We build etch and deposition tools, and need an absolute pressure gauge for the chamber's lowest working range. We want a heated capacitance manometer that screws onto the tool's existing port and plugs into its existing cable.

1. Range 0 to 0.1 Torr (13.3 Pa) absolute, given as 0 to 10 V. The reading must follow the pressure, not the gas mixture.
2. The gas may carry chlorine or hydrogen fluoride, and leaves films on whatever it meets first.
3. The port is a 1/2 inch metal-gasket face seal with a male 7/8-14 UNF thread. The gasket is 19.8 x 11.2 x 0.7 mm, the sealing bead runs on 14.5 mm, the bore is 10.2 mm and our spanner is 27 mm. The fitter needs the sealing end bared by at least 30 mm.
4. The purge line's relief valve opens at 310 kPa absolute. The gauge must survive that.
5. The room is at 15 to 40 °C, and the reading must not wander with it.
6. The tool supplies +15 V and -15 V, 250 mA each, through a 15-way D-subminiature socket with 4-40 screws 33.3 mm apart.
7. No more than 95 mm across, 185 mm above the sealing face and 1 kg. The port alone carries it.
8. It must take 100 N sideways at the top, from a careless elbow, and 50 N when the cable is pushed on.
9. It is mounted port down or on its side. A technician sets zero from outside with a small screwdriver; span stays out of reach.
10. A fouled sensor must be replaceable without scrapping the casing or the heating.
11. 4,000 a year. The maker is a vacuum instrument shop with a small clean room, and can fund at most six new dies and moulds, cutting rules not counted.

## Design

**What 13 pascals asks for**

Full scale is a very small pressure, so the sensing element is a taut metal foil. With 45 mm free diameter, 0.025 mm thickness and 40 MPa of tension, its centre rises p·a²/4T = 13.3 × 0.0225² / (4 × 1000) = 1.7 µm. The electronics must resolve small parts of that. The same foil meets 310 kPa, over 20,000 times as much. These two cases, and the need to keep the foil's tension constant, settle most of the layout.

**Electrodes on the clean side only**

Electrodes on both sides of the foil would give a larger signal, but one set would stand in chlorine and collect film. I put both on the vacuum side, on one alumina disc: a 22 mm centre and a ring from 30 to 37 mm. The centre of the foil moves more than the zone under the ring, so the difference between the two capacitances carries the pressure. A change of gap moves both.

The gap is 0.1 mm. The centre alone gives ε·A/d = 8.85 pF/m × 380 mm² / 0.1 mm = 34 pF. Turned parts don't hold such a gap, so a shim under the disc's rim is chosen at assembly from stock in 0.005 mm steps.

**Surviving the purge**

Unsupported, the foil would bulge about 0.66·a·(p·a/(E·t))^(1/3) = 1.6 mm at 310 kPa, and at about 0.42·(E·(p·a/t)²)^(1/3) = 1,070 MPa its tension might not come back the same. So the disc is also the stop, 0.1 mm away. Round it the upper body has a 2 mm wide ramp of 20 mm radius, which rises the same 0.1 mm, so the foil rolls onto the ceramic without bending over a sharp edge. I estimate 340 MPa in the foil there, to be tested.

The gas then lifts the disc with at most 0.31 × π/4 × 45² = 493 N. Four nested wave washers, pressed down 0.7 mm by the lid, hold it with an estimated 750 N.

**Keeping force off the foil**

A span change of 0.1% is 0.04 MPa of foil stress, which is under 10 nm of movement across the 45 mm rim. Bolting the capsule down by its rim would upset that. Instead the capsule stands free on the inlet tube, and a separate flange, welded to the tube 1 mm below it, carries oven and casing. Foil, bodies and lid are all nickel alloy 625, so they expand together.

**Films and corrosion**

An open inlet would lay film straight onto the foil. A 40 mm baffle sits over it, 0.6 mm under the foil. Gas runs outward for about 15 mm through a 0.5 mm gap, where film can settle, before it reaches the foil. The gas meets only alloy 625 and the 316L gland, joined by welds; there is no elastomer on that side.

**Heating without gradients**

The oven runs at 45 °C, 5 K above the hottest room. A heater bonded to the capsule would heat its rim unevenly. I bond it to an aluminium shell with a 3 mm wall that surrounds the 52 mm capsule with 1 mm of air. The shell is pressed into an aluminium base, and the thermistor lies 10 mm deep in that base.

The heater takes 6 W at 30 V, connected between the two rails. That is 0.2 A and leaves 50 mA for the electronics. Foam 5 mm thick covers the shell, and steatite spacers separate base and casing. The 36 mm of thin tube between flange and gland passes about 10 W/mK × 43 mm² × 30 K / 36 mm = 0.36 W.

**A casing that gets past the nut**

The nut must be on the gland before the flange is welded to the tube. It measures 31.2 mm across its corners, while the casing's floor closes round a 12.7 mm tube, so a one-piece can won't go on. The casing is split lengthwise into two A380 die castings of one shape, with a tongue on one edge and a rebate on the other. The oven base goes on whole, since its 32.1 mm bore passes the nut.

A cast cap ties the halves together at the top. The connector is screwed to the cap, so the cable's force goes through the jack posts and not into solder. Its long tails reach down to the control board.

**How the pieces are made**

Gland, bodies, lid, flange, oven base and shell are turned: 4,000 a year doesn't justify forging tools, and their fits need cutting anyway. Shapes are therefore round steps open to one end. Baffle and shim are laser cut flat. The disc is pressed, fired, ground and lapped, so it has no undercuts.

The oven cover is moulded in glass-filled PBT with draft, and its ribbon slot is closed by two EPDM grommet halves of one shape. Foam and labels are cut with steel rules. Dies and moulds come to five: casing half, cap, oven cover, grommet and the disc's press tool.

Feedthroughs, getter, washers, heater with thermal fuse, thermistor, O-ring, connector, trimmer and screws are bought.

**Order of assembly**

1. Braze and weld the fittings into the lid.
2. Weld gland to tube, polish, slide on the nut, weld on the flange.
3. Weld on lower body and baffle, lap the land, then weld the stretched foil between the bodies.
4. Add shim, disc and washers; press the lid down and weld it.
5. Bake, pump, pinch the copper tube shut and solder on the sensor board.
6. Lower the sensor into the oven and screw its flange down. Close the cover, add foam, then the casing.
7. Plug both harnesses into the finished cap, lower it and fasten it.

**Check against the brief**

1. *Range and output:* to be tested. *Independence of the gas:* missed at the bottom of the range. There the warm sensor reads up to √(318/288), or 5%, high through thermal transpiration, and how much depends on the gas. A cooler oven is no way out in a 40 °C room. Before release, either your tool must correct its low readings for gas mixture and port temperature, by curves we have yet to measure, or you must accept the error.
2. *Corrosion and films:* to be tested. A fouled capsule is replaced, never cleaned.
3. *Port:* met. Bead, bore, thread and nut have your sizes, and the nut draws back 41 mm, of 30 asked.
4. *310 kPa:* to be tested, since the washers' force and the foil's stress are estimates.
5. *Room temperature:* missed at the bottom of the range, where the same transpiration shifts the reading by up to √(313/288), or 4%, between a 15 and a 40 °C room, and needs the same correction. The rest is to be tested, above all at 40 °C, where the oven has only 5 K in hand. Whether the boards' heat, up to 0.05 A × 30 V = 1.5 W, leaves the casing below 45 °C must be worked out first.
6. *Supply:* to be tested; 0.2 A of the 0.25 A goes to the heater when cold, and the boards' draw must still be added up against the rest. *Connector:* met, with 15 ways and 4-40 posts 33.3 mm apart.
7. *Size and mass:* met. It is 82 mm across the screw bosses, 166 mm to the top of the connector and about 0.86 kg, against 95 mm, 185 mm and 1 kg.
8. *100 N sideways:* to be tested. The weld between gland and tube sees 100 × 124 / 114 mm³ = 109 MPa, and on its side the gauge's own 8.4 N adds at most 9; 316L, the weaker of the two metals, yields at about 170 MPa. But the casing tips about its two side screws, and small crush ribs on the oven cover take about 160 N, which the oven shell's press fit must hold too; the ribs may settle in time. The fit's grip and the ribs' creep at 45 °C are to be calculated before release. *50 N on the connector:* met, at 25 N a post: 25 / 4 mm² = 6 MPa in its brass thread, and 25 × 3.4 / 2.4 mm³ = 35 MPa in a 10 mm strip of the cap's 1.2 mm web, where A380 yields at about 160.
9. *Attitude:* to be tested. The foil weighs as much as 2 Pa of pressure, so turning the gauge on its side shifts the output by 1.55 V, which the zero trimmer must take out. Port up would shift it by 3.1 V and need a factory setting. *Access:* met. Zero has a 3.5 mm hole; the span hole lies under the top overlay.
10. *Replacing the sensor:* met. Once casing, oven cover and the foam under the oven are off, four screws release it from the oven.
11. *Tooling:* met, five of six. The connector's tails, the zero trimmer's legs, the three cable headers and the sensor board's posts and pins are soldered by hand: the tails because connector and board are screwed to the cap first, the trimmer because its legs go through the board, the headers because pins through the board best stand the pull on a plug, the posts and pins because they stand on the finished capsule.

design.py (build123d, millimetres) builds the pieces and their assembly, and ends with product, the parts list, where each made piece names the folder of its shop programs. Its other words: bodies: what moves as one, the first standing still; joins: how the copies of a body hold; joints: a tree, each at 0 in the pose drawn; holds_by: the pair that keeps a setting, or hand, or load; lifted: off the floor for this move; flexible: thin and springy; stops: copies that meet at the end of a range; springs: their two ends; order: each copy with the way it comes from, and how far; show: about six seconds of the product at work; stands: false if it is held, hung or bolted down; mounted: what a wall, door or bench holds; in_place: wound, tied or threaded where it sits; yearly: how many are made in a year; spec: the ratings, loads, sizes and flows of such a product; harnesses: wires and cables with their ends, holds and runs, cut to length; fills: oil, gas, sand, potting or vacuum in a vessel, not drawn. Part 1 of 2:

FILE: design.py
"""Heated absolute capacitance manometer, 0.1 Torr, with a 1/2 inch face seal port."""
from math import cos, pi, radians, sin, tan

from build123d import *


# Port: face seal 1/2 female, thread 7/8-14 UNF
PORT_BORE, BEAD_D, BEAD_R, BEAD_H = 10.2, 14.5, 0.8, 0.4
HEAD_D, HEAD_H, COLLAR_D, COLLAR_TOP = 18.8, 3.2, 19.9, 5.2
GLAND_D, GLAND_L, TAPER_L = 15.2, 40, 2.5
NUT_AF, NUT_L, NUT_BORE, NUT_DRAW = 27, 22.4, 15.5, 14.2
NUT_NECK_D, NUT_NECK_L, BEVEL, BEVEL_RUN = 26.4, 2, 30, 3
THREAD_D, PITCH, THREAD_L, CORE_D = 22.23, 1.814, 10.5, 20.4
GUIDE_D, GUIDE_Z, GUIDE_LEAD = 20.1, 13, 0.5  # this bore centres the 19.8 gasket on the bead
LEAK_D, LEAK_Z = 1.6, 14.3
TUBE_D, TUBE_WALL, TUBE_SEAT = 12.7, 1.2, 12.8
EDGE, ROOT_R, SLIP, BRAZE_PLAY = 0.3, 0.5, 0.1, 0.05

# Housing halves; heights count from their underside
HOUSING_Z, HOUSING_R, HOUSING_H, WALL, FOOT_R, SEAM, DRAFT = 65, 39, 87.5, 2.5, 2.5, 0.8, 1
GROOVES, GROOVE_TOP, GROOVE_PITCH, GROOVE_W, GROOVE_FLOOR, GROOVE_DEPTH, GROOVE_END = 10, 84.2, 3.3, 1.5, 0.8, 0.5, 3
FIELD_GROOVES, FIELD_ANGLE, FIELD_DEPTH, CREST_DROP = (2, 7), 90, 0.6, 0.05
BOSS_D, BOSS_Z, BOSS_OUT, BOSS_IN = 9, 13, 41, 35.5
HUB_D, HUB_H, HUB_BORE = 19, 1.5, 13.2
TONGUE_T, TONGUE_L, TONGUE_TOP, LAP_PLAY = 1.1, 2, 72.5, 0.2  # the lap inside the seam
NECK_R, NECK_WALL, NECK_H = 36, 2, 7

# Cap; heights count from its lower edge
CAP_Z, CAP_H, CAP_EDGE, CAP_HOLE_D, CAP_HOLE_Z = 154, 10, 1.5, 5, 2.5
WELL_R, WELL_DEPTH, CHORD_X, BAR_W, SEGMENT_DEPTH = 33, 2.5, 21, 1.5, 0.6
ZERO_AT, ZERO_D = (17, -2), 3.5
SPAN_AT, COARSE_AT = (17, 10), (17, -14)  # under the overlay
CAP_WALL, CAP_PLAY, LUG_W, LUG_T, LUG_H, LUG_PLAY = 2, 0.5, 8, 6, 6.5, 0.15
PILLAR_D, PILLAR_H, PILLAR_TAP, PILLAR_DRILL = 7, 11, 6, 8
PILLARS = [(x, side * y) for x, y in ((-7.5, 24), (14, 22.5)) for side in (-1, 1)]
FILM, FILM_MARGIN, LABEL_H, LABEL_ANGLE, LABEL_CORNER = 0.25, 0.3, 17, 88, 1.5
STICKER_H, STICKER_ANGLE, STICKER_Z = 19, 38, 108.5

# D-subminiature DA-15 plug with 4-40 jack posts
PLUG_X, JACK_SPAN, JACK_THREAD, JACK_PITCH, JACK_H, JACK_STUD = -20, 33.3, 2.85, 0.635, 4.5, 5
SHELL_L, SHELL_W, SHELL_H, FLANGE_L, FLANGE_W = 26.1, 9.2, 5.9, 39.2, 12.5
PIN_PITCH, ROW_PITCH, PLUG_PLAY, PLUG_POCKET = 2.77, 2.84, 0.4, 0.8
PLUG_BODY, PLUG_TAIL = 4.5, 12.7  # behind the flange's face; wire-wrap tails
PLUG_PINS = [(side * ROW_PITCH / 2, ((n - 1) / 2 - i) * PIN_PITCH) for side, n in ((1, 8), (-1, 7)) for i in range(n)]

# Sensor capsule
SENSOR_D, FREE_D, FOIL, GAP = 52, 45, 0.025, 0.1
LOWER_H, WELD_LIP, NECK_GAP = 7, 0.8, 1
BAFFLE_D, BAFFLE_T, BAFFLE_ABOVE, BAFFLE_BELOW, PLENUM_D, TABS, TAB_W = 40, 0.5, 0.6, 0.5, 42.5, 6, 3
UPPER_H, LEDGE_H, RAMP_L, RAMP_R = 13.3, 2, 2, 20
DISC_D, DISC_T, FACE_D, SEAT_PLAY = 48, 4, 40.4, 0.2
CENTRE_D, RING_IN, RING_OUT, MOAT_W, MOAT_DEPTH = 22, 30, 37, 0.8, 0.3
CONTACTS, POCKET_D, POCKET_DEPTH, VIA_D = [(10, 0), (-16, 0)], 3.5, 1, 1
KEY_AT, KEY_D, KEY_L, KEY_HOLE, KEY_DEPTH = (-9, -9), 2, 12, 2.4, 2.3
LID_T, SKIRT_H, SKIRT_BORE, SKIRT_LEAD = 3, 3.5, 38, 0.5
WASHERS, WAVE_D, WAVE_T, WAVES, WAVE_FREE, WAVE_SQUEEZE = 4, 47, 0.8, 3, 2, 0.2
SLEEVE_D, PIN_D, PIN_HEAD_D, PIN_HEAD_DROP, PIN_NOSE = 5, 1, 3, 1.5, 5
SPRING_D, SPRING_WIRE, SPRING_FREE = 1.8, 0.2, 8.5
GLASS_D, GLASS_H, GLASS_RISE = 3.8, 3, 2
POSTS, POST_D, POST_SINK, POST_H, TIP_D, TIP_L = [(0, 18), (0, -18)], 3, 2, 10, 1.5, 3
PUMP_AT, PUMP_D, PUMP_WALL, PUMP_SINK, PUMP_L, PINCH_L, PINCH = (11, -11), 5, 0.8, 2.4, 14, 6, (3.7, 0.9)
CUP_D, CUP_H, CUP_WALL, CUP_SINK, GETTER_H, SCREEN_T, CLIP_T = 9.6, 11, 0.8, 2.4, 8, 0.3, 0.3

# Oven
BASE_Z, BASE_D, BASE_T, LIP_H = 74, 65, 8, 4
MOUNT_D, MOUNT_T, MOUNT_HUB_D, MOUNT_HUB_L, MOUNT_LIP_L = 48, 3, 32, 4, 2
MOUNT_R, MOUNT_SCREWS, MOUNT_SINK = 20.5, 4, 3
SPACER_D, SPACER_SEAT, SPACER_L, BASE_TAP, BASE_DRILL = 6, 6.2, 6, 7, 9
PROBE_D, PROBE_L, PROBE_ANGLE, PROBE_WELL, PROBE_DEPTH = 2.4, 10, 13, 2.5, 10
OVEN_D, OVEN_BORE, OVEN_H, FOOT_D, PRESS = 60, 54, 48, 59, 0.1
CORD, SEAL_D, SEAL_H, MOUTH_D, MOUTH_H, MOUTH_LEAD = 1.5, 56.1, 2.2, 57.2, 4.6, 1.4
COVER_T, COVER_PLAY, SPIGOT_D, SPIGOT_H, SPIGOT_BORE, SHOULDER_H = 2.5, 0.2, 53.8, 10, 50, 6
PAD_W, PAD_L, PILOT_L, COVER_SCREW_DROP, COVER_ANGLES = 4.4, 8, 8.7, 3, (60, 180, 300)
EARS, EAR_W, RIB_R, RIB_H = 4, 6, 1, 0.3
HEATER_T, HEATER_H, HEATER_RISE, HEATER_ANGLE = 0.3, 26, 2, 348
FOAM_T, FOAM_D, CHANNEL_W, CHANNEL_DEPTH, WRAP_ANGLE, NOTCH_H, NOTCH_ANGLE = 5, 70.6, 8, 10, 340, 6, 12
BAND_T, BAND_ANGLE, BAND_TURN = 3, 158, 95

# Boards
BOARD_T, SENSOR_BOARD_D, PUMP_HOLE, CONTROL_BOARD_D, FLAT_X, PIN_PLAY = 1.6, 48, 9, 66, 30, 0.2
RIBBON_WAYS, RIBBON_AT, OVEN_WAYS, OVEN_AT = 5, (-11, 8.5), 4, (26, -7)
WAY_PITCH, HEADER_HOLE = 2, 0.75  # JST PH headers, side entry
TRIMMER_SCREW, TRIMMER_H, LEG_PITCH = (3.5, -1.15), 10, 2.54  # 3296W trimmer; its screw is placed from the middle leg

# Wiring
RIBBON_W, RIBBON_T, RIBBON_BEND, RIBBON_TURN_X = 6.4, 0.95, 3.8, 28
RIBBON_INSIDE, RIBBON_FREE = 12, 72  # lengths from the grommet to each plug
SLOT_AT, SLOT_L, SLOT_W, SLOT_R = (4, RIBBON_AT[1]), 13, 5.5, 1  # it passes the JST PH plug, 11.8 x 4.5
GROMMET_RIM, GROMMET_TOP, GROMMET_BARB, GROMMET_NOSE, GROMMET_GRIP, WINDOW_PLAY = 1.5, 1.5, 0.5, 1.5, 0.35, 0.5
PATCH_T, PATCH_H, PATCH_ANGLE, PATCH_TURN, PATCH_PITCH = 1.5, 8, 7, -4, 1.6
PAIR_D, LOW_TAPE_Y, LOW_TAPE_Z, HIGH_TAPE_DROP = 1.4, 1.5, 97, 7
LEADS_D, LEADS_BEND, LEADS_CORNERS = 2.5, 6, [(8, -20, 0), (-5, -20, 0), (-5, OVEN_AT[1], 2.5), (12, OVEN_AT[1], 5)]  # x, y, rise off the foam
PROBE_LEAD, PROBE_RUN, HEATER_LEAD, LEADS_FREE = 23, 27.5, 10.5, 78  # lengths: probe to tape, tape to tape, heater to tape, hook to plug
HOOK_BORE, HOOK_THROAT, HOOK_REACH = 2.4, 1.7, 4

# Sizes that follow from these
BEAD_HALF = (BEAD_H * (2 * BEAD_R - BEAD_H)) ** 0.5
BEVEL_RISE = BEVEL_RUN * tan(radians(BEVEL))
THROAT_D = FREE_D - 2 * RAMP_L
RAMP_RISE = RAMP_R - (RAMP_R**2 - RAMP_L**2) ** 0.5
CUP_BORE = CUP_D - 2 * CUP_WALL
SPACER_SINK = BASE_D / 2 - BOSS_IN + SPACER_L
OVEN_Z = BASE_Z + BASE_T
FOIL_Z = OVEN_Z + MOUNT_T + NECK_GAP + LOWER_H
UPPER_Z = FOIL_Z + FOIL
DISC_Z = UPPER_Z + GAP
DISC_TOP = DISC_Z + LEDGE_H + DISC_T
LID_Z = UPPER_Z + UPPER_H
LID_TOP = LID_Z + LID_T
TUBE_BORE = TUBE_D - 2 * TUBE_WALL
PLENUM_DEPTH = BAFFLE_ABOVE + BAFFLE_T + BAFFLE_BELOW
TUBE_L = FOIL_Z - PLENUM_DEPTH - WELD_LIP - GLAND_L
CUP_Z = LID_TOP - CUP_SINK
GETTER_Z = CUP_Z + CUP_H - CUP_WALL - GETTER_H
SPRING_Z = DISC_TOP - POCKET_DEPTH
SPRING_L = LID_Z - PIN_HEAD_DROP - SPRING_Z
SENSOR_BOARD_Z = LID_TOP + POST_H
COVER_Z = OVEN_Z + OVEN_H
WRAP_Z = OVEN_Z + LIP_H
WRAP_H = COVER_Z - WRAP_Z
SEAL_DEPTH = SHOULDER_H + SEAL_H
SIDE_Z = HOUSING_Z + BOSS_Z
WELL_Z = CAP_H - WELL_DEPTH
CEILING = WELL_Z - CAP_WALL
CONTROL_TOP = CAP_Z + CEILING - PILLAR_H
CONTROL_Z = CONTROL_TOP - BOARD_T
GROOVE_ZS = [GROOVE_TOP - i * GROOVE_PITCH for i in range(GROOVES)]
FIELD_TOP, FIELD_LOW = (GROOVE_ZS[i] for i in FIELD_GROOVES)
LABEL_Z = HOUSING_Z + (FIELD_TOP + FIELD_LOW) / 2
JACKS = [(PLUG_X, side * JACK_SPAN / 2) for side in (-1, 1)]
TRIMMER_AT = (ZERO_AT[0] - TRIMMER_SCREW[0], ZERO_AT[1] - TRIMMER_SCREW[1])
RIBBON, OVEN_LEADS = ([(i - (n - 1) / 2) * WAY_PITCH for i in range(n)] for n in (RIBBON_WAYS, OVEN_WAYS))
MOUNTS = [(MOUNT_R * cos(a), MOUNT_R * sin(a)) for a in (pi * (2 * i + 1) / MOUNT_SCREWS for i in range(MOUNT_SCREWS))]
NOTCHES = [a - 180 for a in COVER_ANGLES]
HOOK_X = (OVEN_D + HOOK_BORE) / 2

UP, DOWN = (Align.CENTER, Align.CENTER, Align.MIN), (Align.CENTER, Align.CENTER, Align.MAX)
CUT = Mode.SUBTRACT


def ring(outer, inner, height):
    with BuildPart() as part:
        Cylinder(outer / 2, height, align=UP)
        Hole(inner / 2)
    return part.part


def radial(angle, radius, z):
    """A place on a round wall, its z axis pointing outward."""
    return Rot(0, 0, angle) * Pos(radius, 0, z) * Rot(0, 90, 0)


def half_drum(radius, low, high, *rounds):
    """Half a cylinder on the +x side, whose ends lean in by the draft; rounds: the radii of its lower and upper edge."""
    lean = radius * tan(radians(DRAFT))
    with BuildPart() as drum:
        with BuildSketch(Plane.XZ):
            Polygon((SEAM / 2, low), (radius + 1, low + lean), (radius + 1, high - lean), (SEAM / 2, high), align=None)
        extrude(amount=radius + 1, both=True)
        Cylinder(radius, 4 * HOUSING_H, rotation=(0, 0, 180), mode=Mode.INTERSECT)
        for end, r in zip((0, -1), rounds):
            fillet(drum.edges().filter_by(GeomType.ELLIPSE).sort_by(Axis.Z)[end], r)
    return drum.part


def dee(grow):
    """The outline of the D shell, its wide side toward +x."""
    with BuildSketch() as outline:
        Trapezoid(SHELL_L + 0.9 + 2 * grow, SHELL_W + 2 * grow, 80, rotation=90)
        fillet(outline.vertices(), 2.6 + grow)
    return outline.sketch


def make_gland():
    """It tapers to the tube's size, and is butt welded to it through the whole wall."""
    with BuildPart() as gland:
        with BuildSketch(Plane.XZ):
            with BuildLine():
                Polyline((BEAD_D / 2 + BEAD_HALF, BEAD_H), (HEAD_D / 2, BEAD_H), (HEAD_D / 2, HEAD_H), (COLLAR_D / 2, HEAD_H),
                         (COLLAR_D / 2, COLLAR_TOP), (GLAND_D / 2, COLLAR_TOP), (GLAND_D / 2, GLAND_L - TAPER_L), (TUBE_D / 2, GLAND_L),
                         (PORT_BORE / 2, GLAND_L), (PORT_BORE / 2, BEAD_H), (BEAD_D / 2 - BEAD_HALF, BEAD_H))
                ThreePointArc((BEAD_D / 2 - BEAD_HALF, BEAD_H), (BEAD_D / 2, 0), (BEAD_D / 2 + BEAD_HALF, BEAD_H))
            make_face()
        revolve(axis=Axis.Z)
    return gland.part


def make_nut():
    hex_top, r, run, rise = NUT_L - NUT_NECK_L, NUT_NECK_D / 2, BEVEL_RUN, BEVEL_RISE
    with BuildPart() as nut:
        with BuildSketch():
            RegularPolygon(NUT_AF / 2, 6, major_radius=False)
        extrude(amount=NUT_L)
        with BuildSketch(Plane.XZ):
            Polygon((THREAD_D / 2, 0), (r, 0), (r + run, rise), (r + run, hex_top - rise), (r, hex_top), (r, NUT_L - EDGE), (r - EDGE, NUT_L),
                    (NUT_BORE / 2, NUT_L), (NUT_BORE / 2, NUT_DRAW + COLLAR_TOP), (GUIDE_D / 2, NUT_DRAW + COLLAR_TOP),
                    (GUIDE_D / 2, GUIDE_Z), (CORE_D / 2, GUIDE_Z - GUIDE_LEAD), (CORE_D / 2, THREAD_L), (THREAD_D / 2, THREAD_L), align=None)
        revolve(axis=Axis.Z, mode=Mode.INTERSECT)
        with Locations(radial(90, 0, LEAK_Z)):  # leak-test holes
            Hole(LEAK_D / 2)
    return nut.part


def make_inlet_tube():
    return ring(TUBE_D, TUBE_BORE, TUBE_L)


def make_mount_flange():
    """It carries oven and housing on the inlet tube. The capsule stands free above it, so that no screw's force reaches the foil."""
    with BuildPart() as flange:
        Cylinder(MOUNT_D / 2, MOUNT_T, align=UP)
        Cylinder(MOUNT_HUB_D / 2, MOUNT_HUB_L, align=DOWN)
        chamfer(flange.edges().sort_by(Axis.Z)[0], EDGE)
        Cylinder(GLAND_D / 2, MOUNT_HUB_L + MOUNT_LIP_L, align=DOWN)
        Hole(TUBE_SEAT / 2)
        with Locations(*MOUNTS):
            Hole(1.5)
    return flange.part


def make_lower_body():
    """Its top is the diaphragm's plane. The tube stops under a lip, and is welded to it inside the bore, clear of the baffle."""
    with BuildPart() as body:
        Cylinder(SENSOR_D / 2, LOWER_H, align=DOWN)
        Hole(FREE_D / 2, BAFFLE_ABOVE + BAFFLE_T)
        CounterBoreHole(TUBE_BORE / 2, PLENUM_D / 2, PLENUM_DEPTH)
        with Locations((0, 0, -PLENUM_DEPTH - WELD_LIP)):
            Cylinder(TUBE_SEAT / 2, LOWER_H, align=DOWN, mode=CUT)
    return body.part


def make_baffle():
    with BuildPart() as baffle:
        with BuildSketch():
            with PolarLocations(FREE_D / 4, TABS):
                Rectangle(FREE_D / 2, TAB_W)
            Circle(BAFFLE_D / 2)
            Circle((FREE_D - SEAT_PLAY) / 2, mode=Mode.INTERSECT)
        extrude(amount=BAFFLE_T)
    return baffle.part


def make_diaphragm():
    """Hard-rolled foil, stretched to 40 MPa for welding: its centre rises 1.7 microns at 13.3 Pa. At atmosphere it lies on the disc."""
    with BuildPart() as foil:
        Cylinder(SENSOR_D / 2, FOIL, align=UP)
    return foil.part


def make_upper_body():
    """Under overload the foil rolls up the ramp onto the disc, which keeps it at 340 MPa at 3.1 bar."""
    seat, throat = (DISC_D + SEAT_PLAY) / 2, THROAT_D / 2
    with BuildPart() as body:
        with BuildSketch(Plane.XZ):
            with BuildLine():
                Polyline((FREE_D / 2, 0), (SENSOR_D / 2, 0), (SENSOR_D / 2, UPPER_H), (seat, UPPER_H), (seat, LEDGE_H), (throat, LEDGE_H), (throat, RAMP_RISE))
                TangentArc((FREE_D / 2, 0), (throat, RAMP_RISE), tangent=(-1, 0))
            make_face()
        revolve(axis=Axis.Z)
    return body.part


def make_gap_shim():
    """Stocked from 0.09 to 0.11 in steps of 0.005, and chosen on assembly to hold the gap within 5 microns."""
    return ring(DISC_D, THROAT_D, GAP)


def make_electrode_disc():
    """Narrow moats bound the metallised centre and ring: 38.5 and 46.5 pF with their strays, which follow a change of the gap alike.
    A metallised hole leads from each to its spring pocket. The lid's key pin turns the pockets under the springs."""
    with BuildPart() as disc:
        Cylinder(FACE_D / 2, LEDGE_H, align=UP)
        with Locations((0, 0, LEDGE_H)):
            Cylinder(DISC_D / 2, DISC_T, align=UP)
        with BuildSketch():
            for inside in (RING_OUT / 2, RING_IN / 2 - MOAT_W, CENTRE_D / 2):
                Circle(inside + MOAT_W)
                Circle(inside, mode=CUT)
        extrude(amount=MOAT_DEPTH, mode=CUT)
        with Locations(*[(x, y, LEDGE_H + DISC_T) for x, y in CONTACTS]):
            CounterBoreHole(VIA_D / 2, POCKET_D / 2, POCKET_DEPTH)
        with Locations((*KEY_AT, LEDGE_H + DISC_T)):
            Hole(KEY_HOLE / 2, KEY_DEPTH)
    return disc.part


def make_wave_washer():
    """Four, nested and pressed 0.7 down to 730 MPa, hold the disc on its shim with 750 N; the foil lifts it with 450 N at 3.1 bar."""
    swing = (LID_Z - SKIRT_H - DISC_TOP + WAVE_SQUEEZE - WASHERS * WAVE_T) / 2
    turns = [2 * pi * i / (12 * WAVES) for i in range(12 * WAVES)]
    rims = [Edge.make_spline([Vector(r * cos(a), r * sin(a), swing * (1 + cos(WAVES * a))) for a in turns], periodic=True)
            for r in (SKIRT_BORE / 2, WAVE_D / 2)]
    with BuildPart() as washer:
        extrude(Face.make_surface_from_curves(*rims), WAVE_T, dir=(0, 0, 1))
    return washer.part


def make_contact_spring():
    return ring(SPRING_D, SPRING_D - 2 * SPRING_WIRE, SPRING_L)


def make_lid():
    with BuildPart() as lid:
        Cylinder(DISC_D / 2, SKIRT_H, align=DOWN)
        chamfer(lid.edges().sort_by(Axis.Z)[0], SKIRT_LEAD)
        Hole(SKIRT_BORE / 2)
        Cylinder(SENSOR_D / 2, LID_T, align=UP)
        with Locations((0, 0, LID_T)):
            CounterBoreHole(CUP_BORE / 2 + 0.2, (CUP_D + BRAZE_PLAY) / 2, CUP_SINK)
            with Locations(*CONTACTS):
                Hole((SLEEVE_D + BRAZE_PLAY) / 2)
            with Locations(*POSTS):
                Hole((POST_D + BRAZE_PLAY) / 2, POST_SINK)
            with Locations(KEY_AT):
                Hole((KEY_D + BRAZE_PLAY) / 2)
            with Locations(PUMP_AT):
                CounterBoreHole(PUMP_D / 2 - PUMP_WALL, (PUMP_D + BRAZE_PLAY) / 2, PUMP_SINK)
    return lid.part


def make_key_pin():
    with BuildPart() as pin:
        Cylinder(KEY_D / 2, KEY_L, align=UP)
        chamfer(pin.edges().filter_by(GeomType.CIRCLE), 0.2)
    return pin.part


def make_feedthrough_sleeve():
    with BuildPart() as sleeve:
        Cylinder(SLEEVE_D / 2, LID_T, align=DOWN)
        Cylinder(SLEEVE_D / 2 + 0.75, 0.8, align=UP)
        Cylinder(SLEEVE_D / 2, GLASS_RISE + GLASS_H + 0.5, align=UP)
        Hole(GLASS_D / 2 - 0.2)
        with Locations((0, 0, GLASS_RISE)):  # the glass is fused into this groove
            Cylinder(GLASS_D / 2, GLASS_H, align=UP, mode=CUT)
    return sleeve.part


def make_feedthrough_glass():
    return ring(GLASS_D, PIN_D, GLASS_H)


def make_feedthrough_pin():
    with BuildPart() as pin:
        Cylinder(PIN_D / 2, POST_H + TIP_L, align=UP)
        Cylinder(PIN_D / 2, LID_T + PIN_HEAD_DROP + PIN_NOSE, align=DOWN)
        with Locations((0, 0, -LID_T - PIN_HEAD_DROP)):
            Cylinder(PIN_HEAD_D / 2, 0.5, align=UP)
    return pin.part


def make_post():
    with BuildPart() as post:
        Cylinder(POST_D / 2, POST_SINK + POST_H, align=DOWN)
        Cylinder(TIP_D / 2, TIP_L, align=UP)
    return post.part


def make_pump_out_tube():
    """It is fitted with a tail for the pump's coupling. Once the reference side is baked and pumped, a pinch welds it shut, and the tail is cut off."""
    with BuildPart() as tube:
        add(ring(PUMP_D, PUMP_D - 2 * PUMP_WALL, PUMP_L))
        for r, flat, mode in ((PUMP_D / 2, PINCH, Mode.ADD), (PUMP_D / 2 - PUMP_WALL, (2.6, 0.1), CUT)):
            with BuildSketch(Plane.XY.offset(PUMP_L)):
                Circle(r)
            with BuildSketch(Plane.XY.offset(PUMP_L + PINCH_L)):
                Ellipse(*flat)
            loft(mode=mode)
        with BuildSketch(Plane.XY.offset(PUMP_L + PINCH_L)):
            Ellipse(*PINCH)
        extrude(amount=2)
    return tube.part


def make_getter_cup():
    with BuildPart() as cup:
        Cylinder(CUP_D / 2, CUP_H, align=UP)
        chamfer(cup.edges().sort_by(Axis.Z)[-1], EDGE)
        Cylinder(CUP_BORE / 2, CUP_H - CUP_WALL, align=UP, mode=CUT)
    return cup.part


def make_getter():
    return ring(CUP_BORE - 0.2, 3, GETTER_H)


def make_getter_screen():
    """It keeps the getter's dust out of the electrode gap."""
    with BuildPart() as screen:
        Cylinder(CUP_BORE / 2, SCREEN_T, align=DOWN)
    return screen.part


def make_getter_clip():
    """Its six prongs bite into the cup."""
    with BuildPart() as clip:
        with BuildSketch():
            with PolarLocations(CUP_BORE / 2, 6):
                Rectangle(2, 2)
            Circle(CUP_BORE / 2 - 0.6)
            Circle(CUP_BORE / 2 + 0.1, mode=Mode.INTERSECT)
            Circle(2.2, mode=CUT)
        extrude(amount=-CLIP_T)
    return clip.part


def make_oven_base():
    """Its bore lets the nut pass. Four screws draw the mount flange down on its floor; the thermistor lies deep in its rim."""
    with BuildPart() as base:
        Cylinder(BASE_D / 2, BASE_T + LIP_H, align=UP)
        with Locations((0, 0, BASE_T + LIP_H)):
            CounterBoreHole((MOUNT_HUB_D + SLIP) / 2, FOOT_D / 2, LIP_H)
        with Locations(*[radial(a, BASE_D / 2, SIDE_Z - BASE_Z) for a in (0, 180)]):
            CounterBoreHole(1.5, SPACER_SEAT / 2, SPACER_SINK, SPACER_SINK + BASE_TAP)
            Hole(1.25, SPACER_SINK + BASE_DRILL)
        with Locations(radial(PROBE_ANGLE, BASE_D / 2, SIDE_Z - BASE_Z)):
            Hole(PROBE_WELL / 2, PROBE_DEPTH)
        with Locations(*[Pos(x, y) * Rot(180, 0, 0) for x, y in MOUNTS]):
            CounterBoreHole(1.7, 3, MOUNT_SINK)
    return base.part


def make_oven_shell():
    """Its mouth is wider than the O-ring, which so passes the screw holes untouched."""
    with BuildPart() as shell:
        Cylinder((FOOT_D + PRESS) / 2, LIP_H, align=UP)
        chamfer(shell.edges().sort_by(Axis.Z)[0], EDGE)
        with Locations((0, 0, LIP_H)):
            Cylinder(OVEN_D / 2, OVEN_H - LIP_H, align=UP)
        with Locations((0, 0, OVEN_H)):
            CounterBoreHole(OVEN_BORE / 2, SEAL_D / 2, SEAL_DEPTH)
            Hole(MOUTH_D / 2, MOUTH_H)
        with Locations((0, 0, OVEN_H - MOUTH_H)):
            Cone(SEAL_D / 2, MOUTH_D / 2, MOUTH_LEAD, align=DOWN, mode=CUT)
        with Locations(*[radial(a, OVEN_D / 2, OVEN_H - COVER_SCREW_DROP) for a in COVER_ANGLES]):
            Hole(1.2, OVEN_D / 4)
    return shell.part


def slot(grow):
    """The outline of the ribbon's slot in the oven cover."""
    with BuildSketch() as outline:
        RectangleRounded(SLOT_W + 2 * grow, SLOT_L + 2 * grow, SLOT_R + grow)
    return outline.sketch


def make_oven_cover(drilled=True):
    """The O-ring sits below the screws, whose holes are blind. The halves close on the ears' crush ribs, which keep the housing from rocking.
    The oven leads' sleeve is pressed into the hook on the rim, which takes the pull of the lifted cap."""
    inside, slope = SPIGOT_BORE / 2, tan(radians(DRAFT))
    shoulder, collar, step = (SEAL_D - COVER_PLAY) / 2, (MOUTH_D - COVER_PLAY) / 2, MOUTH_H - COVER_PLAY
    with BuildPart() as cover:
        with BuildSketch():
            with PolarLocations(OVEN_D / 2, EARS, 180 / EARS):
                Rectangle(OVEN_D / 2, EAR_W)
            Circle(HOUSING_R - WALL - RIB_H, mode=Mode.INTERSECT)
            with PolarLocations(HOUSING_R - WALL - RIB_R, EARS, 180 / EARS):
                Circle(RIB_R)
            Circle(OVEN_D / 2)
        extrude(amount=COVER_T, taper=DRAFT)
        with BuildSketch(Pos(HOOK_X, 0)) as hook:
            Rectangle(2 * HOOK_REACH, EAR_W)
            Circle(HOOK_BORE / 2, mode=CUT)
            Rectangle(HOOK_REACH, HOOK_THROAT, align=(Align.MIN, Align.CENTER), mode=CUT)
            fillet(hook.vertices(), ROOT_R)
        extrude(amount=COVER_T)
        with BuildSketch(Plane.XZ) as section:
            Polygon((0, 0), (inside, 0), (inside + SPIGOT_H * slope, -SPIGOT_H), (SPIGOT_D / 2 - (SPIGOT_H - SHOULDER_H) * slope, -SPIGOT_H),
                    (SPIGOT_D / 2, -SHOULDER_H), (shoulder - (SHOULDER_H - step) * slope, -SHOULDER_H), (shoulder, -step),
                    (collar - step * slope, -step), (collar, 0), (collar, COVER_T), (0, COVER_T), align=None)
            fillet(section.vertices().sort_by_distance((inside, 0))[0], 1)
        revolve(axis=Axis.Z)
        with BuildSketch():  # pads for the screws
            with PolarLocations(shoulder - PAD_L / 2 - 0.4, len(COVER_ANGLES), COVER_ANGLES[0]):
                SlotOverall(PAD_L, PAD_W)
        extrude(amount=-SHOULDER_H, taper=DRAFT)
        with BuildSketch():
            with Locations(SLOT_AT):
                add(slot(0))
        extrude(amount=COVER_T, mode=CUT)
        if drilled:
            with Locations(*[radial(a, OVEN_D / 2, -COVER_SCREW_DROP) for a in COVER_ANGLES]):
                Hole(0.9, PILOT_L)
    return cover.part


def make_grommet_half():
    """Two snap into the cover's slot, one each side of the ribbon: they shut the slot, and grip the ribbon so that no pull reaches the sensor board."""
    with BuildPart() as half:
        extrude(slot(GROMMET_RIM), GROMMET_TOP)
        extrude(slot(0), -COVER_T)
        for grow, depth in ((GROMMET_BARB, COVER_T), (-GROMMET_BARB, COVER_T + GROMMET_NOSE)):
            with BuildSketch(Plane.XY.offset(-depth)):
                add(slot(grow))
        loft()
        Box(RIBBON_T - GROMMET_GRIP, RIBBON_W, 4 * COVER_T, mode=CUT)
        split(bisect_by=Plane.YZ)
    return half.part


def curved(radius, thickness, height, angle, corner=0):
    """Sheet laid round a drum, centred on +x and on z = 0."""
    with BuildPart() as sheet:
        with BuildSketch(Plane.XZ.rotated((0, 0, -angle / 2))):
            with Locations((radius + thickness / 2, 0)):
                Rectangle(thickness, height)
        revolve(axis=Axis.Z, revolution_arc=angle)
        if corner:
            fillet(sheet.edges().sort_by(SortBy.LENGTH)[:4], corner)
    return sheet.part


def make_heater():
    """Both leads leave upward from a patch at one end, which lies between the ends of the foam wrap."""
    with BuildPart() as heater:
        add(curved(OVEN_D / 2, HEATER_T, HEATER_H, HEATER_ANGLE))
        with Locations(Pos(0, 0, (HEATER_H - PATCH_H) / 2) * Rot(0, 0, 180 + PATCH_TURN)):
            add(curved(OVEN_D / 2, PATCH_T, PATCH_H, PATCH_ANGLE))
    return heater.part


def make_thermistor():
    """It fills its well, so that the leads bend clear of the well's edge."""
    with BuildPart() as probe:
        Cylinder(PROBE_D / 2, PROBE_L, align=UP)
    return probe.part


def make_foam_wrap():
    """Its notches leave the cover screws free, and the oven leads rise between its ends."""
    with BuildPart() as foam:
        add(curved(OVEN_D / 2 + HEATER_T, FOAM_T, WRAP_H, WRAP_ANGLE))
        with Locations(*[Pos(0, 0, WRAP_H / 2) * Rot(0, 0, a) for a in NOTCHES]):
            add(curved(OVEN_D / 2, 2 * FOAM_T, 2 * NOTCH_H, NOTCH_ANGLE), mode=CUT)
    return foam.part


def make_foam_band():
    """Two cover the oven base's rim between the spacers."""
    return curved(BASE_D / 2, BAND_T, BASE_T + LIP_H, BAND_ANGLE)


def make_foam_floor():
    return ring(FOAM_D, MOUNT_HUB_D, FOAM_T)


def make_foam_top():
    """Its window passes the ribbon's plug and clears the grommet; the oven leads bend inward in its notch."""
    with BuildPart() as foam:
        with BuildSketch():
            Circle(FOAM_D / 2)
            with Locations(SLOT_AT):
                add(slot(GROMMET_RIM + WINDOW_PLAY), mode=CUT)
            with Locations((FOAM_D / 2, 0)):
                Rectangle(2 * CHANNEL_DEPTH, CHANNEL_W, mode=CUT)
        extrude(amount=FOAM_T)
    return foam.part


def ways(at, offsets):
    """The places of a header's pins."""
    return [(at[0], at[1] + y) for y in offsets]


def make_sensor_board():
    with BuildPart() as board:
        Cylinder(SENSOR_BOARD_D / 2, BOARD_T, align=UP)
        for places, d in ((POSTS, TIP_D + PIN_PLAY), (CONTACTS, PIN_D + PIN_PLAY), ([PUMP_AT], PUMP_HOLE), (ways(RIBBON_AT, RIBBON), HEADER_HOLE)):
            with Locations(*places):
                Hole(d / 2)
    return board.part


def make_control_board():
    with BuildPart() as board:
        Cylinder(CONTROL_BOARD_D / 2, BOARD_T, align=UP)
        split(bisect_by=Plane.YZ.offset(FLAT_X), keep=Keep.BOTTOM)
        with Locations(*PILLARS):
            Hole(1.6)
        with Locations(*[(PLUG_X + x, y) for x, y in PLUG_PINS]):
            Hole(0.5)
        with Locations(*ways(RIBBON_AT, RIBBON), *ways(OVEN_AT, OVEN_LEADS)):
            Hole(HEADER_HOLE / 2)
        with Locations(TRIMMER_AT):
            with GridLocations(LEG_PITCH, 0, 3, 1):
                Hole(0.4)
    return board.part


def make_housing_half(drilled=True):
    """Both halves are one casting: the tongue on one edge enters the rebate on the other."""
    inside, edge, flare = HOUSING_R - WALL, SEAM / 2, GROOVE_W - GROOVE_FLOOR
    with BuildPart() as grooves:
        with Locations((0, 0, GROOVE_ZS[-1])):  # the ribs' crests lie just under the wall's face
            add(ring(2 * (HOUSING_R + 0.3), 2 * (HOUSING_R - CREST_DROP), GROOVE_TOP - GROOVE_ZS[-1]))
        for bands, depth, angle in (([(z, z) for z in GROOVE_ZS], GROOVE_DEPTH, 180), ([(FIELD_LOW, FIELD_TOP)], FIELD_DEPTH, FIELD_ANGLE)):
            with BuildSketch(Plane.XZ.rotated((0, 0, -angle / 2))):
                for low, high in bands:
                    low, high, floor = low - GROOVE_FLOOR / 2, high + GROOVE_FLOOR / 2, HOUSING_R - depth
                    Polygon((floor, low), (floor + 2 * GROOVE_DEPTH, low - flare), (floor + 2 * GROOVE_DEPTH, high + flare), (floor, high), align=None)
            revolve(axis=Axis.Z, revolution_arc=angle)
        split(bisect_by=Plane.YZ.offset(GROOVE_END))
    with BuildPart() as half:
        add(half_drum(HOUSING_R, 0, HOUSING_H, FOOT_R))
        add(half_drum(NECK_R, HOUSING_H / 2, HOUSING_H + NECK_H))
        fillet(half.edges().filter_by(GeomType.ELLIPSE).sort_by(Axis.Z)[-3:].sort_by(SortBy.LENGTH)[:2].sort_by(Axis.Z)[0], ROOT_R)
        add(half_drum(HUB_D / 2, -HUB_H, WALL))
        with BuildSketch(Plane.YZ.offset(HOUSING_R - 1)):
            with Locations((0, BOSS_Z)):
                Circle(BOSS_D / 2)
        extrude(amount=BOSS_OUT - HOUSING_R + 1, taper=3)
        fillet(half.edges().sort_by(Axis.X)[-1], 0.7)
        add(half_drum(inside, WALL, HOUSING_H - WALL, 1, 1), mode=CUT)
        add(half_drum(NECK_R - NECK_WALL, HOUSING_H / 2, 2 * HOUSING_H), mode=CUT)
        Cylinder(HUB_BORE / 2, 4 * WALL, mode=CUT)
        with BuildSketch(Plane.YZ.offset(inside + 0.5)):
            with Locations((0, BOSS_Z)):
                Circle(BOSS_D / 2)
        extrude(amount=BOSS_IN - inside - 0.5, taper=5)
        add(grooves.part, mode=CUT)
        with BuildSketch(Plane.XY.offset(2 * WALL)):  # tongue
            with Locations((edge - TONGUE_L / 2, -inside - TONGUE_T / 2)):
                Trapezoid(TONGUE_T, TONGUE_L, 87, rotation=90)
        extrude(amount=TONGUE_TOP - 2 * WALL)
        with BuildSketch(Plane.XY.offset(2 * WALL - LAP_PLAY)):  # rebate
            with Locations((TONGUE_L / 2 - edge + LAP_PLAY, inside + LAP_PLAY)):
                Trapezoid(2 * TONGUE_T, TONGUE_L, 87, rotation=-90)
        extrude(amount=TONGUE_TOP - 2 * WALL + 2 * LAP_PLAY, mode=CUT)
        with Locations(radial(90, 0, CAP_Z + CAP_HOLE_Z - HOUSING_Z)):  # half a hole for each cap screw
            Hole(1.45)
        if drilled:
            with Locations(radial(0, BOSS_OUT, BOSS_Z)):
                CounterSinkHole(1.7, 3.36, counter_sink_angle=90)
    return half.part


def well(inset):
    """The sunk top of the cap, behind the bar."""
    with BuildSketch() as outline:
        Circle(WELL_R - inset)
        split(bisect_by=Plane.YZ.offset(CHORD_X - inset), keep=Keep.BOTTOM)
        fillet(outline.vertices(), 1)
    return outline.sketch


def segment(inset):
    """The shallow field in front of the bar."""
    with BuildSketch() as outline:
        Circle(WELL_R - inset)
        split(bisect_by=Plane.YZ.offset(CHORD_X + BAR_W + inset))
        fillet(outline.vertices(), 0.6)
    return outline.sketch


def make_cap(drilled=True):
    with BuildPart() as cap:
        Cone(HOUSING_R, HOUSING_R - CAP_H * tan(radians(DRAFT)), CAP_H, align=UP)
        chamfer(cap.edges().sort_by(Axis.Z)[-1], CAP_EDGE)
        with BuildSketch():
            Circle(NECK_R + CAP_PLAY)
        extrude(amount=CEILING, taper=2, mode=CUT)
        for z, outline, depth in ((CAP_H, well(0), -WELL_DEPTH), (CAP_H, segment(0), -SEGMENT_DEPTH), (CEILING, segment(0.5), WELL_DEPTH - SEGMENT_DEPTH)):
            with BuildSketch(Plane.XY.offset(z)):
                add(outline)
            extrude(amount=depth, taper=5, mode=CUT)
        fillet(cap.edges().filter_by_position(Axis.Z, WELL_Z - 0.01, WELL_Z + 0.01), ROOT_R)
        with BuildSketch(Plane.XY.offset(CEILING)):  # lugs behind the housing's neck
            Rectangle(LUG_W, 2 * NECK_R)
            Circle(NECK_R - NECK_WALL - LUG_PLAY, mode=Mode.INTERSECT)
            Rectangle(LUG_W, 2 * (NECK_R - NECK_WALL - LUG_T), mode=CUT)
        extrude(amount=-LUG_H, taper=1.5)
        with BuildSketch(Plane.XY.offset(CEILING)):  # pads that stand on the neck where its draft has lowered it
            with GridLocations(2 * NECK_R - 1, 0, 2, 1):
                Rectangle(2 * NECK_WALL, LUG_W)
        extrude(amount=-(NECK_R - NECK_WALL) * tan(radians(DRAFT)), taper=5)
        with BuildSketch(Plane.XY.offset(CEILING)):
            with Locations(*PILLARS):
                Circle(PILLAR_D / 2)
        extrude(amount=-PILLAR_H, taper=2)
        fillet(cap.edges(Select.LAST).group_by(Axis.Z)[-1], ROOT_R)
        with BuildSketch(Plane.XY.offset(CEILING)):
            with Locations((PLUG_X, 0)):
                RectangleRounded(FLANGE_W + 2 * PLUG_PLAY, FLANGE_L + 2 * PLUG_PLAY, 1.5)
        extrude(amount=PLUG_POCKET, taper=5, mode=CUT)
        with BuildSketch(Plane.XY.offset(CEILING)):
            with Locations((PLUG_X, 0)):
                add(dee(PLUG_PLAY))
            with Locations(*JACKS):
                Circle(1.6)
            with Locations(ZERO_AT, SPAN_AT, COARSE_AT):
                Circle(ZERO_D / 2)
        extrude(amount=CAP_WALL, mode=CUT)
        with BuildSketch():  # the screw holes open through the skirt's edge
            Rectangle(CAP_HOLE_D - 1, 3 * HOUSING_R)
            Circle(NECK_R - 0.5, mode=CUT)
        extrude(amount=CAP_HOLE_Z / 2, taper=5, mode=CUT)
        if drilled:
            with Locations(*[radial(a, HOUSING_R, CAP_HOLE_Z) for a in (90, 270)]):
                CounterBoreHole(1.25, CAP_HOLE_D / 2, WALL + 1, HOUSING_R - NECK_R + NECK_WALL + LUG_T + 1)
            with Locations(*[Pos(x, y, CEILING - PILLAR_H) * Rot(180, 0, 0) for x, y in PILLARS]):
                Hole(1.5, PILLAR_TAP)
                Hole(1.25, PILLAR_DRILL)
    return cap.part


def make_top_overlay():
    with BuildPart() as overlay:
        with BuildSketch():
            add(well(FILM_MARGIN + ROOT_R))
            with Locations((PLUG_X, 0)):
                add(dee(PLUG_PLAY), mode=CUT)
                SlotCenterToCenter(JACK_SPAN, 6, rotation=90, mode=CUT)
            with Locations(ZERO_AT):
                Circle(ZERO_D / 2, mode=CUT)
        extrude(amount=FILM)
    return overlay.part


def make_segment_overlay():
    with BuildPart() as overlay:
        extrude(segment(FILM_MARGIN), FILM)
    return overlay.part


def make_label():
    return curved(HOUSING_R - FIELD_DEPTH, FILM, LABEL_H, LABEL_ANGLE, LABEL_CORNER)


def make_calibration_label():
    return curved(HOUSING_R, FILM, STICKER_H, STICKER_ANGLE, LABEL_CORNER)


def make_plug():
    """The jack posts hold its flange to the cap, which takes the cable's forces. Its long tails reach down through the control board."""
    with BuildPart() as plug:
        extrude(dee(0), SHELL_H)
        extrude(dee(-0.4), SHELL_H, mode=CUT)
        extrude(dee(0), -PLUG_BODY)
        with BuildSketch():
            RectangleRounded(FLANGE_W, FLANGE_L, 1.2)
        extrude(amount=-1)
        with Locations(*[(0, y) for _, y in JACKS]):
            Cylinder(2.5, PLUG_BODY, align=DOWN)
            Hole(JACK_THREAD / 2)
        with Locations(*PLUG_PINS):
            Cylinder(0.5, SHELL_H - 0.6, align=UP)
            Cylinder(0.4, PLUG_BODY + PLUG_TAIL, align=DOWN)
    return plug.part


def make_jack_post():
    with BuildPart() as post:
        with BuildSketch():
            RegularPolygon(4.75 / 2, 6, major_radius=False)
        extrude(amount=JACK_H)
        Cylinder(JACK_THREAD / 2, JACK_STUD, align=DOWN)
        with Locations((0, 0, JACK_H)):
            Hole(JACK_THREAD / 2, JACK_H - 0.8)
    return post.part


def make_trimmer():
    with BuildPart() as trimmer:
        Box(9.5, 4.8, TRIMMER_H, align=UP)
        with GridLocations(LEG_PITCH, 0, 3, 1):
            Cylinder(0.25, 3, align=DOWN)
        with Locations((*TRIMMER_SCREW, TRIMMER_H)):
            Hole(0.75, 6)
    return trimmer.part


def make_trimmer_screw():
    with BuildPart() as screw:
        Cylinder(1.1, 1.5, align=UP)
        Cylinder(0.7, 6, align=DOWN)
        with Locations((0, 0, 1.5)):
            Box(3, 0.55, 0.75, align=DOWN, mode=CUT)
    return screw.part


def make_spacer():
    return ring(SPACER_D, 3.2, SPACER_L)


def make_o_ring():
    with BuildPart() as seal:
        Torus((SEAL_D + SPIGOT_D) / 4, CORD / 2)
    return seal.part


def make_pan_screw(d, length, head_d, head_h):
    with BuildPart() as screw:
        Cylinder(head_d / 2, head_h, align=UP)
        fillet(screw.edges().sort_by(Axis.Z)[-1], 0.55 * head_h)
        Cylinder(d / 2, length, align=DOWN)
        with Locations((0, 0, head_h)):
            for turn in (0, 90):
                Box(d, d / 4, head_h / 2, rotation=(0, 0, turn), align=DOWN, mode=CUT)
    return screw.part


def with_socket(screw, top, across, depth):
    with BuildPart() as part:
        add(screw)
        with BuildSketch(Plane.XY.offset(top)):
            RegularPolygon(across / 2, 6, major_radius=False)
        extrude(amount=-depth, mode=CUT)
    return part.part


def make_cap_screw():
    with BuildPart() as screw:
        Cylinder(2.35, 1.4, align=UP)
        fillet(screw.edges().sort_by(Axis.Z)[-1], 1.2)
        Cylinder(1.25, 8, align=DOWN)
    return with_socket(screw.part, 1.4, 1.5, 1)


def make_side_screw():
    with BuildPart() as screw:
        Cone(1.5, 3.36, 1.86, align=DOWN)
        Cylinder(1.5, 16, align=DOWN)
    return with_socket(screw.part, 0, 2, 1.3)


def make_mount_screw():
    with BuildPart() as screw:
        Cylinder(2.75, 3, align=UP)
        Cylinder(1.5, 8, align=DOWN)
    return with_socket(screw.part, 3, 2.5, 1.6)

if __name__ == "__main__":
    half, label = make_housing_half(), make_label()
    assembly = Compound(children=[
        Pos(0, 0, FOIL_Z) * make_lower_body(),  # Lower body-1
        Pos(0, 0, GLAND_L) * make_inlet_tube(),  # Inlet tube-1
        Pos(0, 0, OVEN_Z) * make_mount_flange(),  # Mount flange-1
        make_gland(),  # Gland-1
        Rot(0, 0, 90) * make_nut(),  # Nut-1
        Pos(0, 0, FOIL_Z - BAFFLE_ABOVE - BAFFLE_T) * make_baffle(),  # Baffle-1
        Pos(0, 0, FOIL_Z) * make_diaphragm(),  # Diaphragm-1
        Pos(0, 0, UPPER_Z) * make_upper_body(),  # Upper body-1
        Pos(0, 0, UPPER_Z + LEDGE_H) * make_gap_shim(),  # Gap shim-1
        Pos(0, 0, DISC_Z) * make_electrode_disc(),  # Electrode disc-1
        *[Pos(0, 0, DISC_TOP - WAVE_SQUEEZE / 2 + i * WAVE_T) * make_wave_washer() for i in range(WASHERS)],  # Wave washer
        *[Pos(x, y, SPRING_Z) * make_contact_spring() for x, y in CONTACTS],  # Contact spring
        Pos(0, 0, LID_Z) * make_lid(),  # Lid-1
        Pos(*KEY_AT, LID_TOP - KEY_L) * make_key_pin(),  # Key pin-1
        *[Pos(x, y, LID_TOP) * make_feedthrough_sleeve() for x, y in CONTACTS],  # Feedthrough sleeve
        *[Pos(x, y, LID_TOP + GLASS_RISE) * make_feedthrough_glass() for x, y in CONTACTS],  # Feedthrough glass
        *[Pos(x, y, LID_TOP) * make_feedthrough_pin() for x, y in CONTACTS],  # Feedthrough pin
        *[Pos(x, y, SENSOR_BOARD_Z) * make_post() for x, y in POSTS],  # Post
        Pos(*PUMP_AT, LID_TOP - PUMP_SINK) * make_pump_out_tube(),  # Pump-out tube-1
        Pos(0, 0, CUP_Z) * make_getter_cup(),  # Getter cup-1
        Pos(0, 0, GETTER_Z) * make_getter(),  # Getter-1
        Pos(0, 0, GETTER_Z) * make_getter_screen(),  # Getter screen-1
        Pos(0, 0, GETTER_Z - SCREEN_T) * make_getter_clip(),  # Getter clip-1
        Pos(0, 0, SENSOR_BOARD_Z) * make_sensor_board(),  # Sensor board-1
        Pos(0, 0, BASE_Z) * make_oven_base(),  # Oven base-1
        *[Pos(x, y, BASE_Z + MOUNT_SINK) * Rot(180, 0, 0) * make_mount_screw() for x, y in MOUNTS],  # Mount screw
        Pos(0, 0, OVEN_Z) * make_oven_shell(),  # Oven shell-1
        Pos(0, 0, WRAP_Z + HEATER_RISE + HEATER_H / 2) * Rot(0, 0, 180) * make_heater(),  # Heater-1
        radial(PROBE_ANGLE, BASE_D / 2 - PROBE_DEPTH, SIDE_Z) * make_thermistor(),  # Thermistor-1
        Pos(0, 0, COVER_Z - SHOULDER_H - SEAL_H / 2) * make_o_ring(),  # O-ring-1
        Pos(0, 0, COVER_Z) * make_oven_cover(),  # Oven cover-1
        *[radial(a, OVEN_D / 2, COVER_Z - COVER_SCREW_DROP) * make_pan_screw(2.2, 8, 4.2, 1.8) for a in COVER_ANGLES],  # Cover screw
        *[Pos(*SLOT_AT, COVER_Z + COVER_T) * Rot(0, 0, a) * make_grommet_half() for a in (0, 180)],  # Grommet half
        Pos(0, 0, WRAP_Z + WRAP_H / 2) * Rot(0, 0, 180) * make_foam_wrap(),  # Foam wrap-1
        *[Pos(0, 0, (BASE_Z + WRAP_Z) / 2) * Rot(0, 0, BAND_TURN + a) * make_foam_band() for a in (0, 180)],  # Foam band
        Pos(0, 0, BASE_Z - FOAM_T) * make_foam_floor(),  # Foam floor-1
        Pos(0, 0, COVER_Z + COVER_T) * make_foam_top(),  # Foam top-1
        *[radial(a, BOSS_IN - SPACER_L, SIDE_Z) * make_spacer() for a in (0, 180)],  # Spacer
        *[Pos(0, 0, HOUSING_Z) * Rot(0, 0, a) * half for a in (0, 180)],  # Housing half
        *[radial(a, BOSS_OUT, SIDE_Z) * make_side_screw() for a in (0, 180)],  # Side screw
        Pos(0, 0, CONTROL_Z) * make_control_board(),  # Control board-1
        Pos(PLUG_X, 0, CAP_Z + CEILING + PLUG_POCKET) * make_plug(),  # D plug-1
        Pos(*TRIMMER_AT, CONTROL_TOP) * make_trimmer(),  # Zero trimmer-1
        Pos(*ZERO_AT, CONTROL_TOP + TRIMMER_H) * make_trimmer_screw(),  # Zero trimmer screw-1
        Pos(0, 0, CAP_Z) * make_cap(),  # Cap-1
        *[Pos(x, y, CONTROL_Z) * Rot(180, 0, 0) * make_pan_screw(3, 6, 5.6, 2.4) for x, y in PILLARS],  # Board screw
        *[Pos(x, y, CAP_Z + WELL_Z) * make_jack_post() for x, y in JACKS],  # Jack post
        *[radial(a, NECK_R, CAP_Z + CAP_HOLE_Z) * make_cap_screw() for a in (90, 270)],  # Cap screw
        Pos(0, 0, CAP_Z + WELL_Z) * make_top_overlay(),  # Top overlay-1
        Pos(0, 0, CAP_Z + CAP_H - SEGMENT_DEPTH) * make_segment_overlay(),  # Segment overlay-1
        Pos(0, 0, LABEL_Z) * label,  # Name label-1
        Pos(0, 0, LABEL_Z) * Rot(0, 0, 180) * label,  # Rating label-1
        Pos(0, 0, STICKER_Z) * Rot(0, 0, 180) * make_calibration_label(),  # Calibration label-1
    ])


def made(folder, material, finish, **more):
    return {"folder": folder, "material": material, "finish": finish, **more}


def put(copy, way=(0, 0, 1), travel=60):
    return {"put": [copy], "from": list(way), "travel": travel}


def put_radially(name, angles, travel=30):
    return [put(f"{name}-{i + 1}", (cos(radians(a)), sin(radians(a)), 0), travel) for i, a in enumerate(angles)]


ALLOY, ABOVE, BELOW = "nickel alloy 625", (0, 0, 1), (0, 0, -1)
FOAM_TOP = COVER_Z + COVER_T + FOAM_T
HOLD_Z = COVER_Z + COVER_T / 2
PROBE_WAY = (cos(radians(PROBE_ANGLE)), sin(radians(PROBE_ANGLE)), 0)
FEEDTHROUGH, TRIMMER = "glass-to-metal feedthrough, weldable, 1 mm pin", "25-turn cermet trimmer 3296W 10k"

# Both service loops lie on the foam, one each side of the middle, and let the cap be held 50 mm off while it is plugged
RIBBON_LOOP = [[x, SLOT_AT[1], FOAM_TOP + RIBBON_T / 2 + rise * RIBBON_BEND] for x, rise in (
    (SLOT_AT[0] + RIBBON_BEND, 0), (RIBBON_TURN_X, 0), (RIBBON_TURN_X + RIBBON_BEND, 1), (RIBBON_TURN_X, 2), (SPAN_AT[0], 1))]
LEADS_LOOP = FilletPolyline((HOOK_X, 0, HOLD_Z), *[(x, y, FOAM_TOP + LEADS_D / 2 + rise) for x, y, rise in [(HOOK_X, 0, 0), *LEADS_CORNERS]],
                            radius=LEADS_BEND)
RIBBON_CORES = [("SIGNAL", "red", 0.002), ("-15V", "grey", 0.003), ("GND", "grey", 0.05), ("+15V", "grey", 0.05), ("+10V", "grey", 0.001)]

# Its ends are slit and crimped, pin 1 to pin 5: it lies without a twist, and works with either plug in either board
ribbon = {
    "name": "Ribbon", "after": "Sensor board-1",
    "ends": {"sensor": {"board": "Sensor board-1", "ref": "J1"}, "control": {"board": "Control board-1", "ref": "J2"}},
    "holds": {"grommet": {"by": "Grommet half-1", "at": [*SLOT_AT, HOLD_Z], "along": ABOVE, "row": [0, 1, 0], "after": "Grommet half-2"}},
    "runs": [["sensor", RIBBON_INSIDE, "grommet", RIBBON_FREE, *RIBBON_LOOP, "control"]],
    "cables": [{"kind": f"ribbon {RIBBON_WAYS}-way AWG28", "from": "sensor", "to": "control",
                "cores": [[net, str(i + 1), str(RIBBON_WAYS - i), colour, amps] for i, (net, colour, amps) in enumerate(RIBBON_CORES)]}],
}

# Heater and thermistor come with twisted, crimped leads; one sleeve is slid over both pairs before the housing goes on. The tape is polyimide
oven_leads = {
    "name": "Oven leads", "after": "Thermistor-1",
    "ends": {"heater": {"on": "Heater-1", "by": "lead", "out": ABOVE, "row": [0, 1, 0], "pitch": PATCH_PITCH,
                        "at": list(radial(PATCH_TURN, (OVEN_D + PATCH_T) / 2, WRAP_Z + HEATER_RISE + HEATER_H).position)},
             "thermistor": {"on": "Thermistor-1", "by": "lead", "out": PROBE_WAY,
                            "at": list(radial(PROBE_ANGLE, BASE_D / 2 - PROBE_DEPTH + PROBE_L, SIDE_Z).position)},
             "control": {"board": "Control board-1", "ref": "J3", "fitted_in_place": True}},
    "holds": {"low tape": {"by": "tape", "on": "Oven shell-1", "at": [(OVEN_D + PAIR_D) / 2, LOW_TAPE_Y, LOW_TAPE_Z], "along": ABOVE},
              "high tape": {"by": "tape", "on": "Oven shell-1", "at": [HOOK_X, 0, HOLD_Z - HIGH_TAPE_DROP], "along": ABOVE},
              "hook": {"by": "Oven cover-1", "at": [HOOK_X, 0, HOLD_Z], "along": ABOVE, "after": "Cover screw-3"}},
    "runs": [{"via": ["thermistor", PROBE_LEAD, "low tape", PROBE_RUN, "high tape"], "cover": "twisted"},
             {"via": ["heater", HEATER_LEAD, "high tape"], "cover": "twisted"},
             {"via": ["high tape", HIGH_TAPE_DROP, "hook"], "cover": "sleeve"},
             {"via": ["hook", LEADS_FREE, *[list(LEADS_LOOP @ (i / 20)) for i in range(1, 20)], "control"], "cover": "sleeve", "dressed": True}],
    "wires": [["HEAT", "control.1", "heater.1", "AWG26 PTFE yellow", 0.2], ["FEED", "control.2", "heater.2", "AWG26 PTFE yellow", 0.2],
              ["GND", "control.3", "thermistor.1", "AWG30 PTFE black", 0.0002], ["NTC", "control.4", "thermistor.2", "AWG30 PTFE black", 0.0002]],
}

product = {
    "name": "Heated capacitance manometer",
    "yearly": 4000,
    "stands": False, "mounted": ["Gland-1"],  # the tool's port holds it by the gland
    "pieces": {
        "Gland": made("gland", "stainless steel 316L", "stainless steel"),
        "Nut": made("nut", "stainless steel 316", "stainless steel",
                    threads=[{"male": False, "d": THREAD_D, "pitch": PITCH, "from": [0, 0, 0], "to": [0, 0, THREAD_L]}]),
        "Inlet tube": made("inlet_tube", ALLOY, "stainless steel"),
        "Mount flange": made("mount_flange", "stainless steel 304L", "stainless steel"),
        "Lower body": made("lower_body", ALLOY, "stainless steel"),
        "Baffle": made("baffle", ALLOY, "stainless steel"),
        "Diaphragm": made("diaphragm", ALLOY, "stainless steel", flexible=True),
        "Upper body": made("upper_body", ALLOY, "stainless steel"),
        "Gap shim": made("gap_shim", ALLOY, "stainless steel"),
        "Electrode disc": made("electrode_disc", "ceramic Al2O3", "white ceramic"),
        "Wave washer": {"bought": f"wave washer {WAVE_D} x {SKIRT_BORE} x {WAVE_T}, {WAVES} waves, free height {WAVE_FREE}, aged",
                        "material": "nickel alloy 718", "finish": "stainless steel", "flexible": True},
        "Contact spring": made("contact_spring", "stainless steel 304", "stainless steel"),
        "Lid": made("lid", ALLOY, "stainless steel"),
        "Key pin": {"bought": f"ISO2338 {KEY_D}x{KEY_L}", "material": "stainless steel 304", "finish": "stainless steel"},
        "Feedthrough sleeve": {"bought": FEEDTHROUGH, "material": "nickel alloy Kovar", "finish": "nickel"},
        "Feedthrough glass": {"bought": FEEDTHROUGH, "material": "borosilicate glass", "finish": "black glass"},
        "Feedthrough pin": {"bought": FEEDTHROUGH, "material": "nickel alloy Kovar", "finish": "nickel"},
        "Post": made("post", "nickel alloy 200", "nickel"),
        "Pump-out tube": made("pump_out_tube", "copper OFHC", "copper", set=True),
